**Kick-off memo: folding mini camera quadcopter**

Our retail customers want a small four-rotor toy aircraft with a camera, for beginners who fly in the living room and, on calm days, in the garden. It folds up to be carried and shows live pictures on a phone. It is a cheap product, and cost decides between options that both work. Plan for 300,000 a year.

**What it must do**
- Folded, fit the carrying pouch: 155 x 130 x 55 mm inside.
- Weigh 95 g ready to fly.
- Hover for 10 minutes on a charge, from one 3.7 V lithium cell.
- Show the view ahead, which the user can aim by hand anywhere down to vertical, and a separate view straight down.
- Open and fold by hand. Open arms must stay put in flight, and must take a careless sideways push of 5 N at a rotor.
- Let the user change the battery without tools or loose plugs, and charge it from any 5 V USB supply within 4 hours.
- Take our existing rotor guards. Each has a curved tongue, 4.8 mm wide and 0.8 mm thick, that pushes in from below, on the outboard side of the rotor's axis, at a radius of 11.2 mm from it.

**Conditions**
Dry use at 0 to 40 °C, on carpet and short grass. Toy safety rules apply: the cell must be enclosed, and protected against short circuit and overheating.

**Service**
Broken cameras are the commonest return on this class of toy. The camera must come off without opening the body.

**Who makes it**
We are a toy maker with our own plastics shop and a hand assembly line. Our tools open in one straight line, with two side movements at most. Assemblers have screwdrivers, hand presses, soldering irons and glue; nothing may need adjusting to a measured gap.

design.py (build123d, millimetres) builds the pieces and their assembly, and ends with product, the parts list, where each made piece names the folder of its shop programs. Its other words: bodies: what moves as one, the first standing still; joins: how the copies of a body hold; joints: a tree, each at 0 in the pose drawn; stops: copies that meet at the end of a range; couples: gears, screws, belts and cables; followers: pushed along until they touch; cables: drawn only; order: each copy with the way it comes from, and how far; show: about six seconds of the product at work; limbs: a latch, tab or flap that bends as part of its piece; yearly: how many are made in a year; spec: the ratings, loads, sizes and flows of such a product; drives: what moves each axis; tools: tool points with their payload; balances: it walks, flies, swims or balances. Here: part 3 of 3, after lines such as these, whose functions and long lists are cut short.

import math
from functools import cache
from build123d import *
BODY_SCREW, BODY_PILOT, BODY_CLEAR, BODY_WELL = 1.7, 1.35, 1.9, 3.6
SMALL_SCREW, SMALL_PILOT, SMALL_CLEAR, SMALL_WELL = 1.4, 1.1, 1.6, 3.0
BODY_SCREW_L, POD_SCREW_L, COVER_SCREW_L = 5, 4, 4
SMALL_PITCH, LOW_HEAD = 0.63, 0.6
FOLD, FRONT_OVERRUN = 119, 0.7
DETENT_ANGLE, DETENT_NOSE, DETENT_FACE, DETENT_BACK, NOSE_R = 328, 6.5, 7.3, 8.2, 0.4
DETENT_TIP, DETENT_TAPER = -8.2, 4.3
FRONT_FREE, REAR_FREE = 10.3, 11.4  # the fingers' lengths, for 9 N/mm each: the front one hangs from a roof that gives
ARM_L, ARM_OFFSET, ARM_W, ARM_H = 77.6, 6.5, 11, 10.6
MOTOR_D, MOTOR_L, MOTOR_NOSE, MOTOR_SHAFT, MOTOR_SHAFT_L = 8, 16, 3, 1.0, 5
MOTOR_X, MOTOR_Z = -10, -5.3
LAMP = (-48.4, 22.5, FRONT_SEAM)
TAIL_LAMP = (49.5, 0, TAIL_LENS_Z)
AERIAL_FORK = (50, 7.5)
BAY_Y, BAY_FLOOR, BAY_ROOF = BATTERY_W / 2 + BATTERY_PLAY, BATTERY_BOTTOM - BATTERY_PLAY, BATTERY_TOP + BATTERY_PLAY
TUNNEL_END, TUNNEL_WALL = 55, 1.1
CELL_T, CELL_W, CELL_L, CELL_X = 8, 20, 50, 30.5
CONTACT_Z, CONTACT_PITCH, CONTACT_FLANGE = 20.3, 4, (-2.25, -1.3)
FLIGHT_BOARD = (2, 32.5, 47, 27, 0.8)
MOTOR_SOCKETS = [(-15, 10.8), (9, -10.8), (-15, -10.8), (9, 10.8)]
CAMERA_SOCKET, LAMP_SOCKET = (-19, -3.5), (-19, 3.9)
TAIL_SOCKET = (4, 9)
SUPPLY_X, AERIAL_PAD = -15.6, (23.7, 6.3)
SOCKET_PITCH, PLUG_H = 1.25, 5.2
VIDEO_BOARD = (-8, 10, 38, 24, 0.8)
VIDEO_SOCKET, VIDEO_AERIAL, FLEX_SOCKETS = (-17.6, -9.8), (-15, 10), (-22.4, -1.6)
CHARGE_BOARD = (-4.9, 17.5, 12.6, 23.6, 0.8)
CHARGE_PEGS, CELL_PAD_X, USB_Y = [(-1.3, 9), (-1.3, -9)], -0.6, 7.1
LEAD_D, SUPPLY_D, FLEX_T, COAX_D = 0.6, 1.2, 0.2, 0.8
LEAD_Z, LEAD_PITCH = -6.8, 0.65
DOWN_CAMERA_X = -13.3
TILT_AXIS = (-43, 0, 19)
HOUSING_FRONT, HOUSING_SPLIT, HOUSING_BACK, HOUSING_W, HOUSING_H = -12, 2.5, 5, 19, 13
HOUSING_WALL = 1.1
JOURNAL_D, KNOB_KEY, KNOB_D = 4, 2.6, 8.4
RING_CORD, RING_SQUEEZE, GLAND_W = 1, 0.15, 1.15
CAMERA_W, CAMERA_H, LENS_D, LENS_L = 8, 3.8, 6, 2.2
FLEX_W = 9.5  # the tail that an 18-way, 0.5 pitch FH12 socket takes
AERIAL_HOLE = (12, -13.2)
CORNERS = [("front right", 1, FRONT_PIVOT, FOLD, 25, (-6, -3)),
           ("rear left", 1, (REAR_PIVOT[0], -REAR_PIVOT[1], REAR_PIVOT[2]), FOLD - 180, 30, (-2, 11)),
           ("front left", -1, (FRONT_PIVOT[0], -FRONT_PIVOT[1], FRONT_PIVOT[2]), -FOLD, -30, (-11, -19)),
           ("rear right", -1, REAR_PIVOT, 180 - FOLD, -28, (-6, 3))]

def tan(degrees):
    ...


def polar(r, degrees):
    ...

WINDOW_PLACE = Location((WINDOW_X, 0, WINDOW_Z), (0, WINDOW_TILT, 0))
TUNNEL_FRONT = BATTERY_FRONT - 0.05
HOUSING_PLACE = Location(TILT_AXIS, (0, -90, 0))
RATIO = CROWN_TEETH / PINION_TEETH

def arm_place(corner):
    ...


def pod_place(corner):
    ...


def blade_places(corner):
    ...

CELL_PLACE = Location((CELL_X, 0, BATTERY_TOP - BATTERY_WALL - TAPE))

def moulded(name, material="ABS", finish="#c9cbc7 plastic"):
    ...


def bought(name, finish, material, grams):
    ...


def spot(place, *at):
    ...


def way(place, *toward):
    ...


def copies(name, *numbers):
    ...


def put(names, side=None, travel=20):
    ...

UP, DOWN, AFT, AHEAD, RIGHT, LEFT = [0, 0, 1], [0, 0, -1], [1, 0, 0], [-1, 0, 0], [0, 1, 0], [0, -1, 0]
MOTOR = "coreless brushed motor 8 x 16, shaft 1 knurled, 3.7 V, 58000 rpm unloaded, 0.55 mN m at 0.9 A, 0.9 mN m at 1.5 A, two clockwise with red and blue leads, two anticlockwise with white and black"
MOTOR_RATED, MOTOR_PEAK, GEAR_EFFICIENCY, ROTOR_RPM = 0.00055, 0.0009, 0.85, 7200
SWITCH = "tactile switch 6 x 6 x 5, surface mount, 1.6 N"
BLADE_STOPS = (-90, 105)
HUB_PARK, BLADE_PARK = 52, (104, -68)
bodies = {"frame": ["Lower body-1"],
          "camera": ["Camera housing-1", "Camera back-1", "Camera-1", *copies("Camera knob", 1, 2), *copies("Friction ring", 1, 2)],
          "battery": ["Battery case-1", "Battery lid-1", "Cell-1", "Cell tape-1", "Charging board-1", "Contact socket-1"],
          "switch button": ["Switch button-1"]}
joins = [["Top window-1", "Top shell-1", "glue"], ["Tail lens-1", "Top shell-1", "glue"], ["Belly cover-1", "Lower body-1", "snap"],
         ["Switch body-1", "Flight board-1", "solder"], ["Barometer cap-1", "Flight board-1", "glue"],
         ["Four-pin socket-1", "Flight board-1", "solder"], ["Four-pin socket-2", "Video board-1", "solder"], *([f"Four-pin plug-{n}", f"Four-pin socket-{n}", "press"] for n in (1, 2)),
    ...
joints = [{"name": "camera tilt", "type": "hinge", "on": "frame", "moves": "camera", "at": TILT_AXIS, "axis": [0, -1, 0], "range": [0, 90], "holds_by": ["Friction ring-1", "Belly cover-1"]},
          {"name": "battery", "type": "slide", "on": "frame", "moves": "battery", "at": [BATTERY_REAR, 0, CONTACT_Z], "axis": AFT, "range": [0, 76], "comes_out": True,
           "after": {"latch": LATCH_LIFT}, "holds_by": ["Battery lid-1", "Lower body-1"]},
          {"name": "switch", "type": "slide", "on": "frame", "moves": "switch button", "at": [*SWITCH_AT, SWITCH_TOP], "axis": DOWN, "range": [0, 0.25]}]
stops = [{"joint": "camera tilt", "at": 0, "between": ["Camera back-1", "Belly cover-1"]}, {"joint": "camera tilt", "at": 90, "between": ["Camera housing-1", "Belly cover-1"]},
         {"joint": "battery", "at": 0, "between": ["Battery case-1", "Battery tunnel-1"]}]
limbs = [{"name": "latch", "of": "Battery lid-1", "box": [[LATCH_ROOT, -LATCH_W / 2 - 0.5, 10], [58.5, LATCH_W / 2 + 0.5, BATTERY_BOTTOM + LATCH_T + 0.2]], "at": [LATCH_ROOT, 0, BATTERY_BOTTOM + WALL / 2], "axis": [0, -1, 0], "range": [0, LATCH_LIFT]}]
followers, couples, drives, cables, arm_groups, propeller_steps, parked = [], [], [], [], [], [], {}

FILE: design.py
for k, corner in enumerate(CORNERS):
    name, hand, pivot, _, hub_angle, swings = corner
    n, kind, pair, front = k + 1, "A" if hand > 0 else "B", k % 2 + 1, k % 2 == 0
    arm, cover, cup_copy = f"Arm {kind}-{pair}", f"Arm cover {kind}-{pair}", f"{'Leg' if front else 'Motor'} cup-{k // 2 + 1}"
    bushes, ear_screws, cover_screws = copies("Bush", 2 * n - 1, 2 * n), copies("Pod screw", 3 + 2 * n, 4 + 2 * n), copies("Cover screw", 2 * n - 1, 2 * n)
    blades = copies(f"Blade {kind}", 2 * pair - 1, 2 * pair)
    pod, outward = pod_place(corner), way(pod_place(corner), 1, 0, 0)
    bodies[f"{name} arm"] = [arm, cover, cup_copy, f"Motor can-{n}", *bushes, *ear_screws, *cover_screws]
    bodies[f"{name} armature"] = [f"Motor shaft-{n}", f"Pinion-{n}"]
    bodies[f"{name} hub"] = [f"{piece}-{n}" for piece in ("Rotor shaft", "Crown gear", "Hub carrier", "Hub plate", "Blade clamp", "Pod screw")]
    # The motor is clamped between the cradles of arm and cup
    joins += [[f"Pinion-{n}", f"Motor shaft-{n}", "press"], [f"Crown gear-{n}", f"Rotor shaft-{n}", "press"], [f"Hub carrier-{n}", f"Rotor shaft-{n}", "press"],
              [f"Motor can-{n}", arm, "press"], *([b, arm, "press"] for b in bushes)]
    # To fold an arm, its hub is turned askew and both blades are swung back along it
    parked[name] = {f"{name} rotor": (hand * (corner[3] - hub_angle) + HUB_PARK) % 360, **{f"{name} blade {j + 1}": BLADE_PARK[j] - hand * swings[j] for j in (0, 1)}}
    # A folded front arm lands with its cup on the rear shoulder, beside the screw there
    shut, landing = (FOLD + FRONT_OVERRUN, [cup_copy, "Top shell-1"]) if front else (FOLD, [arm, "Lower body-1"])
    joints += [{"name": f"{name} fold", "type": "hinge", "on": "frame", "moves": f"{name} arm", "at": pivot, "axis": [0, 0, -hand], "range": [0, shut], "holds_by": ["Top shell-1", arm], "lifted": True},
               {"name": f"{name} rotor", "type": "hinge", "on": f"{name} arm", "moves": f"{name} hub", "at": spot(pod, 0, 0, 0), "axis": [0, 0, hand]},
               {"name": f"{name} motor", "type": "hinge", "on": f"{name} arm", "moves": f"{name} armature", "at": spot(pod, MOTOR_X, 0, MOTOR_Z), "axis": outward}]
    # The blades swing freely, and 9 N of centrifugal pull holds each out
    for j, (blade, place, swing) in enumerate(zip(blades, blade_places(corner), swings), 1):
        bodies[f"{name} blade {j}"] = [blade]
        joints.append({"name": f"{name} blade {j}", "type": "hinge", "on": f"{name} hub", "moves": f"{name} blade {j}", "at": spot(place, 0, 0, 0), "axis": [0, 0, hand],
                       "range": [stop - hand * swing for stop in BLADE_STOPS], "holds_by": "load"})
    stops += [{"joint": f"{name} fold", "at": 0, "between": [arm, "Lower body-1"]}, {"joint": f"{name} fold", "at": shut, "between": landing}]
    couples.append({"follows": f"{name} motor", "drive": f"{name} rotor", "ratio": -hand * RATIO, "between": [f"Pinion-{n}", f"Crown gear-{n}"]})
    drives.append({"joint": f"{name} rotor", "by": [f"Motor can-{n}", f"Motor shaft-{n}"], "speed": ROTOR_RPM * 6, "brake": False,
                   "rated": round(MOTOR_RATED * RATIO * GEAR_EFFICIENCY, 4), "peak": round(MOTOR_PEAK * RATIO * GEAR_EFFICIENCY, 4)})
    # The detent: the cam on the arm's ring bends a finger of the top shell aside. The finger is drawn as moulded, its nose in the lobe by its preload
    hinge = Location(pivot, (0, 0, corner[3] - hand * FOLD + hand * DETENT_ANGLE))
    x, y, z = spot(hinge, DETENT_FACE, 0, DETENT_TIP)
    root = z + (FRONT_FREE if front else REAR_FREE) - 1.8
    limbs.append({"name": f"{name} detent", "of": "Top shell-1", "box": [[x - 3, y - 3.7, z - 0.5], [x + 3, y + 3.7, root]],
                  "at": [x, y, root], "axis": way(hinge, 0, -1, 0), "range": [0, 6]})
    followers.append({"joint": f"{name} detent", "between": [f"{name} detent", arm], "toward": -1})
    arm_groups += [{"group": f"{name} motor", "steps": [put([f"Motor can-{n}", f"Motor shaft-{n}"]), put(f"Pinion-{n}", outward, 6)]},
                   {"group": f"{name} gear", "steps": [put(f"Rotor shaft-{n}"), put(f"Crown gear-{n}", UP, 14)]},
                   {"group": f"{name} arm", "steps": [put(arm), put(bushes[0], DOWN, 10), put(bushes[1], UP, 6), put(f"@{name} motor", DOWN, 14), put(f"@{name} gear", DOWN, 18),
                                                      put(f"Hub carrier-{n}", UP, 8), put(cup_copy, DOWN, 10), put(ear_screws, DOWN, 10), put(cover, DOWN, 8), put(cover_screws, DOWN, 8)]},
                   put(f"@{name} arm", UP, 50)]
    propeller_steps += [put(f"Hub plate-{n}", UP, 8), put(blades, UP, 8), put(f"Blade clamp-{n}", UP, 8), put(f"Pod screw-{n}", UP, 8)]

# The rear arms fold first, and the front arms fold over them
for joint in joints:
    if joint["name"].endswith("fold"):
        name = joint["name"][:-5]
        rear = name.replace("front", "rear")
        joint["after"] = {**parked[rear], **({f"{rear} fold": FOLD, **parked[name]} if rear != name else {})}

# Supply rails
#   VBAT 3.7 V, 3.6 A at hover and 6.5 A peak: cell with its protection board, 7 A fuse F1 on the charging board, contact socket and block, two 22 AWG leads, flight board
#   VSYS 3.7 V, 0.5 A: VBAT through the P-MOSFET Q5 that guards against reversed polarity
#   VMOT 3.7 V, 6 A peak, for the four motors: VBAT through the P-MOSFET Q7, 5 milliohm, which pulses from the controller's main loop hold closed; with the pulses stuck high or low, it opens
#   +3V0, 60 mA: regulator U5, for the controller U1, inertial sensor U2, barometer U3 and radio U4
#   VCAM 3.7 V, 0.3 A: VSYS switched by Q6, through the four-core lead to the video board, which makes 3.3, 2.8 and 1.5 V
# VBUS 5 V, 0.28 A: the battery's micro-USB socket, into its charger, whose red lamp is lit while it charges; a charge takes three hours
# Loads and inputs
#   Motors front right, rear left, front left, rear right, 1.5 A peak: MOSFETs Q1 to Q4 with flyback diodes, two-pin sockets J1 to J4, two 30 AWG leads each
#   Motor current: a 33 milliohm shunt under each MOSFET, summed into the controller's converter; a blocked rotor draws 4.3 A, and is cut within 0.2 s
#   Nose lamps: three-pin socket J5, tail lamp: three-pin socket J8, a red and a white lead each, on the outer pins. Window: a blue LED on the flight board
#   Cameras: a flex each to the video board; the front one is threaded through the housing's back, and plugged in from above. Button: switch SW1 to the controller
#   There are no brakes or encoders; firmware cuts the motors, and Q7 isolates them when the controller hangs or one of Q1 to Q4 fails closed


def lead(d, finish, corners, bend=2.6):
    """A lead through the corners (body, point), each rounded. A corner on no body is the slack across a hinge."""
    points = [Vector(at) for _, at in corners]
    legs = [b - a for a, b in zip(points, points[1:])]
    turns = [0, *(tan(a.get_angle(b) / 2) for a, b in zip(legs, legs[1:])), 0]
    radii = [min(bend, leg.length / (a + b or 1)) for leg, a, b in zip(legs, turns, turns[1:])]
    stations = [(corners[0][0], points[0], legs[0].normalized())]
    for k in range(1, len(legs)):
        body, corner, r = corners[k][0], points[k], min(radii[k - 1:k + 1])
        before, after = legs[k - 1].normalized(), legs[k].normalized()
        stations.append((body or corners[k - 1][0], corner - before * r * turns[k], before))
        if body and turns[k] > 0.5:
            stations.append((body, corner + (after - before).normalized() * r * (math.hypot(1, turns[k]) - 1), (before + after).normalized()))
        if body:
            stations.append((body, corner + after * r * turns[k], after))
    stations.append((corners[-1][0], points[-1], legs[-1].normalized()))
    apart = [a for a, b in zip(stations, stations[1:]) if (a[1] - b[1]).length > 0.2] + stations[-1:]
    return {"d": d, "finish": finish, "through": [[body, [round(v, 3) for v in at], [round(v, 3) for v in toward]] for body, at, toward in apart]}


def on(body, *points):
    return [(body, at) for at in points]


FLIGHT_TOP, VIDEO_TOP, CHARGE_TOP = (board[1] + board[4] for board in (FLIGHT_BOARD, VIDEO_BOARD, CHARGE_BOARD))
PLUG_TOP = FLIGHT_TOP + PLUG_H
RED, BLUE, WHITE, BLACK, YELLOW, AMBER = (f"{colour} plastic" for colour in ("#d8281e", "#1f5fd0", "white", "black", "#e8c020", "#b8701e"))

# Each motor's pair runs down its arm, round the sleeve and out of the notch, into a service loop and to its plug; red or white is plus
# The pinion lies above the crown gear, so a motor that turns clockwise as seen from its shaft (red and blue leads) drives a rotor that turns anticlockwise (arm A)
for corner, socket_at in zip(CORNERS, MOTOR_SOCKETS):
    name, hand, pivot = corner[:3]
    side = math.copysign(1, pivot[1])
    for k, colour in enumerate((RED, BLUE) if hand > 0 else (WHITE, BLACK)):
        z, pin, rear_face = LEAD_Z + k * LEAD_PITCH, socket_at[0] + (k - 0.5) * SOCKET_PITCH, ARM_L + MOTOR_X - MOTOR_L + 0.4
        plan = [(rear_face, ARM_OFFSET + 2 * k - 1), (48, ARM_OFFSET + 2 * k - 1), (43, 9.7), (7, 9.7), *(polar(4.85, a) for a in (-20, -65, -110, -155)), polar(4.6, 172)]
        in_arm = on(f"{name} arm", *(spot(arm_place(corner), x, hand * y, z) for x, y in plan))
        slack = on(None, spot(arm_place(corner), -6.6, hand * 4.1, z))
        z += pivot[2]
        if pivot[0] < 0:
            loop = [(-35, 17, z), (-35, 8, z + 2), (pin, 10.8, PLUG_TOP + 3.7 - 0.8 * k)]
        else:
            loop = [(55.5, 16.2, z), (55.5, 11.7, z - 1.5), (39, 11.7, z - 1.5), (34.4 - k * LEAD_PITCH, 16.4, z - 1.5), (34.4 - k * LEAD_PITCH, 16.4, 26.5 - k * LEAD_PITCH),
                    (pin + 4, 16.4, 29), (pin, 16, PLUG_TOP + 2.8), (pin, 10.8, PLUG_TOP + 2.8)]
        cables.append(lead(LEAD_D, colour, in_arm + slack + on("frame", *((x, side * y, h) for x, y, h in [*loop, (pin, 10.8, PLUG_TOP)]))))

# The nose lamps: a pair from the plug to the right lamp, and on to the left one
for k, colour in enumerate((RED, WHITE)):
    end, y, turn, pin = LAMP[0] + 4, LAMP[1] + 1.25 - 2.5 * k, LAMP[0] + 7 - 0.8 * k, LAMP_SOCKET[1] + (2 * k - 1) * SOCKET_PITCH
    high, low = LAMP[2] + LEAD_D / 2, LAMP[2] - LEAD_D / 2
    cables += [lead(LEAD_D, colour, on("frame", (LAMP_SOCKET[0], pin, PLUG_TOP), (LAMP_SOCKET[0], pin, PLUG_TOP + 3), (turn + 2, pin, PLUG_TOP + 3), (turn, y - 6, high), (turn, y, high), (end, y, high)), 2.2),
               lead(LEAD_D, colour, on("frame", (end, y, low), (turn, y, low), (turn, y - 6, low), (turn + 2, 0, low - 3), (turn, 6 - y, low), (turn, -y, low), (end, -y, low)), 2.2)]

# The tail lamp: a pair from its plug, aft over the board and the tunnel
for k, colour in enumerate((RED, WHITE)):
    (x, pin), y = (TAIL_SOCKET[0], TAIL_SOCKET[1] + (2 * k - 1) * SOCKET_PITCH), 2.5 * k - 1.25
    cables.append(lead(LEAD_D, colour, on("frame", (x, pin, PLUG_TOP), (x, pin, PLUG_TOP + 2.6), (x + 11, y, PLUG_TOP + 2.6), (TAIL_LAMP[0] - 9, y, TAIL_LAMP[2]), (TAIL_LAMP[0] - 4, y, TAIL_LAMP[2])), 2.2))

# The four-core lead to the video board; its loop lets the module come off far enough to be unplugged
for k, colour in enumerate((RED, YELLOW, WHITE, BLACK)):
    start, pin, x, z = CAMERA_SOCKET[0], (k - 1.5) * SOCKET_PITCH, CAMERA_SOCKET[0] - 5.2 - k * LEAD_PITCH, 21.5 + k * LEAD_PITCH
    y, end = CAMERA_SOCKET[1] + pin, (VIDEO_SOCKET[0] + pin, VIDEO_SOCKET[1])
    cables.append(lead(LEAD_D, colour, on("frame", (start, y, PLUG_TOP), (start, y, PLUG_TOP + 3), (x, y, PLUG_TOP + 3), (x, y, 29), (x, 12, 29), (x, 12, z),
                                          (x, end[1], z), (*end, z), (*end, VIDEO_TOP + PLUG_H)), 2.2))

# The supply: from the cell to the charging board, and from the contact blades to the flight board in a loop that lets it be lifted
for colour, y in ((RED, -CONTACT_PITCH / 2), (BLACK, CONTACT_PITCH / 2)):
    z = CELL_PLACE.position.Z - CELL_T / 2
    cables += [lead(SUPPLY_D, colour, on("battery", (CELL_X - CELL_L / 2, y, z), (CELL_PAD_X, y, z), (CELL_PAD_X, y, CHARGE_TOP)), 4.4),
               lead(SUPPLY_D, colour, on("frame", (TUNNEL_FRONT - 4, y, CONTACT_Z), (-22.2, y, CONTACT_Z), (-22.2, y, 27.4), (SUPPLY_X, y, 29.6), (SUPPLY_X, y, FLIGHT_BOARD[1])), 4.2)]

# Two quarter-wave aerials, each free at one end. The video aerial is a coaxial lead that leaves by a hole in the belly and trails aft, its last 29 bared of braid
# A drop of cement in that hole keeps a pull off its solder joints
fork, over_board = (AERIAL_FORK[1], BAY_ROOF + TUNNEL_WALL + 2), VIDEO_TOP + 2.6
cables += [lead(1.0, RED, on("frame", (*AERIAL_PAD, FLIGHT_TOP), (*AERIAL_PAD, FLIGHT_TOP + 5), (AERIAL_FORK[0] - 4, *fork), (AERIAL_FORK[0] + 3, *fork)), 3.6),
           lead(COAX_D, "#d8d8d4 plastic", on("frame", (*VIDEO_AERIAL, VIDEO_TOP), (*VIDEO_AERIAL, over_board), (*AERIAL_HOLE, over_board), (*AERIAL_HOLE, 1.8), (AERIAL_HOLE[0] + 28, -9, 4)))]

# The cameras' flat flexes, each drawn as two cords of its thickness, along its edges
for side in (1, -1):
    root, edge, under, x = side * (CAMERA_W - FLEX_T) / 2, side * (FLEX_W - FLEX_T) / 2, VIDEO_BOARD[1] - 0.6, DOWN_CAMERA_X + CAMERA_W / 2
    back = -HOUSING_FRONT - HOUSING_WALL - CAMERA_H
    cables += [lead(FLEX_T, AMBER, on("camera", spot(HOUSING_PLACE, 0, root, back), spot(HOUSING_PLACE, 0, edge, back - 4)) + on(None, (-35.5, edge, TILT_AXIS[2]))
                    + on("frame", (-35.5, edge, 28), (-32.3, edge, 28), (-31.6, edge, VIDEO_TOP + 0.6), (FLEX_SOCKETS[0], edge, VIDEO_TOP + 0.6)), 1.6),
               lead(FLEX_T, AMBER, on("frame", (x, root, under), (x + 2, edge, under), (FLEX_SOCKETS[1], edge, under)))]

order = [put("Lower body-1"),
         {"group": "tunnel", "steps": [put("Battery tunnel-1"), put("Contact block-1", DOWN, 12)]}, put("@tunnel", UP, 30), put(copies("Pod screw", 13, 14, 15), UP, 25),
         {"group": "flight board", "steps": [put("Flight board-1"), put(["Switch body-1", "Switch button-1"], UP, 5), put([*copies("Two-pin socket", 1, 2, 3, 4), *copies("Three-pin socket", 1, 2), "Four-pin socket-1", "Barometer cap-1"], UP, 5)]},
         put("@flight board", UP, 15), put(copies("Pod screw", 16, 17), UP, 10), put([*copies("Nose lamp", 1, 2), "Tail lamp-1"], UP, 8),
         *arm_groups, put([*copies("Two-pin plug", 1, 2, 3, 4), *copies("Three-pin plug", 1, 2), "Four-pin plug-1"], UP, 8),
         {"group": "top", "steps": [put("Top shell-1"), put("Top window-1", way(WINDOW_PLACE, 0, 0, -1), 35), {"put": ["Tail lens-1"], "path": [[-4, 0, -0.4], [0, 0, -25]]}]},
         put("@top", UP, 35), put(copies("Body screw", *range(1, 9)), DOWN, 30),
         {"group": "front camera", "steps": [put("Camera housing-1"), put("Camera-1", AFT, 18), put("Camera back-1", AFT, 6)]},
         {"group": "video board", "steps": [put("Video board-1"), put("Four-pin socket-2", UP, 5), put("Down camera-1", DOWN, 8)]},
         {"group": "camera module", "steps": [put("Belly cover-1"), put("@video board", UP, 14), put(copies("Pod screw", 18, 19), UP, 10),
                                              put("@front camera", AHEAD, 20), put("Friction ring-1", RIGHT, 4), put("Friction ring-2", LEFT, 4),
                                              put("Camera knob-1", RIGHT, 8), put("Camera knob-2", LEFT, 8), put("Four-pin plug-2", UP, 8)]},
         put("@camera module", DOWN, 25), *propeller_steps,
         {"group": "charger", "steps": [put("Charging board-1"), put("Contact socket-1", UP, 5)]},
         {"group": "battery", "steps": [put("Battery case-1"), put("Cell tape-1", DOWN, 18), put("Cell-1", DOWN, 18), put("@charger", DOWN, 12), put("Battery lid-1", DOWN, 14)]},
         put("@battery", AFT, 76)]


def rotors(turns, parking=False):
    """All four rotors after so many turns, their blades flung out straight or parked for folding."""
    pose = {}
    for name, hand, _, _, _, swings in CORNERS:
        pose.update(parked[name] if parking else {f"{name} rotor": 0, **{f"{name} blade {j}": -hand * swing for j, swing in enumerate(swings, 1)}})
        pose[f"{name} rotor"] += 360 * turns
    return pose


def folds(end, angle):
    return {f"{end} {side} fold": angle for side in ("right", "left")}


show = [{"move": {"switch": 0.25}, "seconds": 0.2}, {"move": {"switch": 0}, "light": True, "seconds": 0.2},
        {"move": rotors(1), "seconds": 0.5, "steady": True}, {"move": {**rotors(5), "camera tilt": 90}, "seconds": 1.8, "steady": True},
        {"move": {**rotors(5, parking=True), "camera tilt": 0}, "seconds": 0.7},
        {"move": folds("rear", FOLD), "seconds": 0.7}, {"move": folds("front", FOLD + FRONT_OVERRUN), "seconds": 0.8},
        {"move": folds("front", 0), "seconds": 0.7}, {"move": folds("rear", 0), "seconds": 0.6}]

product = {
    "name": "Folding mini camera quadcopter",
    "yearly": 300000,
    "pieces": {
        **moulded("Lower body"), **moulded("Top shell"), **moulded("Battery tunnel"), **moulded("Belly cover"),
        **moulded("Top window", "PC", "#1260c4 translucent plastic"), **moulded("Tail lens", "PC", "#1260c4 translucent plastic"),
        **moulded("Arm A"), **moulded("Arm B"), **moulded("Arm cover A"), **moulded("Arm cover B"), **moulded("Leg cup"), **moulded("Motor cup"),
        **moulded("Pinion", "PA6", "white plastic"), **moulded("Crown gear", "acetal (POM)", "white plastic"), **moulded("Hub carrier", "acetal (POM)", "black plastic"),
        **moulded("Hub plate"), **moulded("Blade clamp"), **moulded("Blade A", "PP", "#2b2b2e plastic"), **moulded("Blade B", "PP", "#2b2b2e plastic"),
        **moulded("Camera housing"), **moulded("Camera back"), **moulded("Camera knob"), **moulded("Battery case"), **moulded("Battery lid"),
        "Rotor shaft": {"folder": "rotor_shaft", "material": "stainless steel 304", "finish": "steel"},
        "Flight board": {"folder": "flight_board", "material": "FR4", "finish": "green"},
        "Video board": {"folder": "video_board", "material": "FR4", "finish": "green"},
        "Charging board": {"folder": "charging_board", "material": "FR4", "finish": "green"},
        "Body screw": {"bought": f"TAPPING {BODY_SCREW}x{BODY_SCREW_L}", "finish": "nickel"},
        "Pod screw": {"bought": f"TAPPING {SMALL_SCREW}x{POD_SCREW_L}", "finish": "nickel"},
        "Cover screw": {**bought(f"thread-forming screw for plastics {SMALL_SCREW} x {COVER_SCREW_L}, wafer head, cross recess", "nickel", "steel, nickel plated", 0.06),
                        "threads": [{"male": True, "d": SMALL_SCREW, "pitch": -SMALL_PITCH, "from": [0, 0, 0], "to": [0, 0, -COVER_SCREW_L]}]},
        "Motor can": bought(MOTOR, "blackened steel", "steel, black nickel plated", 3.1),
        "Motor shaft": bought(MOTOR, "steel", "stainless steel", 0.12),
        "Bush": bought("sintered bronze bush 1.5 x 3 x 2", "bronze", "sintered bronze", 0.07),
        "Friction ring": {"bought": f"ORING {JOURNAL_D}x{RING_CORD}", "finish": "black rubber"},
        "Nose lamp": {"bought": "LED 3", "finish": "clear"},
        "Tail lamp": {"bought": "LED 3", "finish": "#1260c4 translucent plastic"},
        "Switch body": bought(SWITCH, "black plastic", "PA6", 0.25),
        "Switch button": bought(SWITCH, "dark grey plastic", "acetal", 0.03),
        "Barometer cap": bought("self-adhesive foam sensor cap 7 x 7 x 4", "black foam", "foam", 0.02),
        "Two-pin socket": bought("wire-to-board socket, 1.25 mm, 2 pins, upright, 2 A", "ivory plastic", "PA6", 0.06),
        "Two-pin plug": bought("crimp plug, 1.25 mm, 2 pins, keyed, 2 A", "white plastic", "PA6", 0.04),
        "Three-pin socket": bought("wire-to-board socket, 1.25 mm, 3 pins, upright, 1 A", "ivory plastic", "PA6", 0.08),
        "Three-pin plug": bought("crimp plug, 1.25 mm, 3 pins, keyed, 1 A", "white plastic", "PA6", 0.05),
        "Four-pin socket": bought("wire-to-board socket, 1.25 mm, 4 pins, upright, 1 A", "ivory plastic", "PA6", 0.1),
        "Four-pin plug": bought("crimp plug, 1.25 mm, 4 pins, keyed, 1 A", "white plastic", "PA6", 0.07),
        "Contact block": bought("battery blade connector, 2 pins, 4 mm pitch, 7 A", "black plastic", "plated brass in PA6", 0.3),
        "Contact socket": bought("battery blade socket, 2 pins, 4 mm pitch, 7 A", "black plastic", "plated bronze in PA6", 0.25),
        "Cell": bought("lithium polymer pouch cell 802050, 3.7 V, 800 mAh, 15 C, two leads, with a protection board that has its own thermistor and cuts off when hot", "silver foil", "foil pouch, lithium polymer", 15.5),
        "Cell tape": bought("double-sided foam tape 30 x 14 x 0.3", "white foam", "foam", 0.03),
        "Camera": bought("camera module with JPEG encoder, 1280 x 720 stills, 800 x 600 video, 120 degree lens, on an 18-way flex 52 long, 2.8 V 0.1 W", "black plastic", "glass, plastic and silicon", 0.4),
        "Down camera": bought("camera module with JPEG encoder, 640 x 480, self-adhesive back, on an 18-way flex 8 long, 2.8 V 0.1 W", "black plastic", "glass, plastic and silicon", 0.3),
    },
    "bodies": bodies, "joins": joins, "joints": joints, "stops": stops, "limbs": limbs, "followers": followers,
    "couples": couples, "drives": drives, "cables": cables, "order": order, "show": show,
    # It flies, and carries nothing but its own cameras
    "tools": [{"on": "Camera housing-1", "at": spot(HOUSING_PLACE, 0, 0, -HOUSING_FRONT), "payload_kg": 0}],
    "balances": True,
    "spec": {"grams": 95, "volts": 3.7, "watts": 14, "run_hours": 0.17},
}
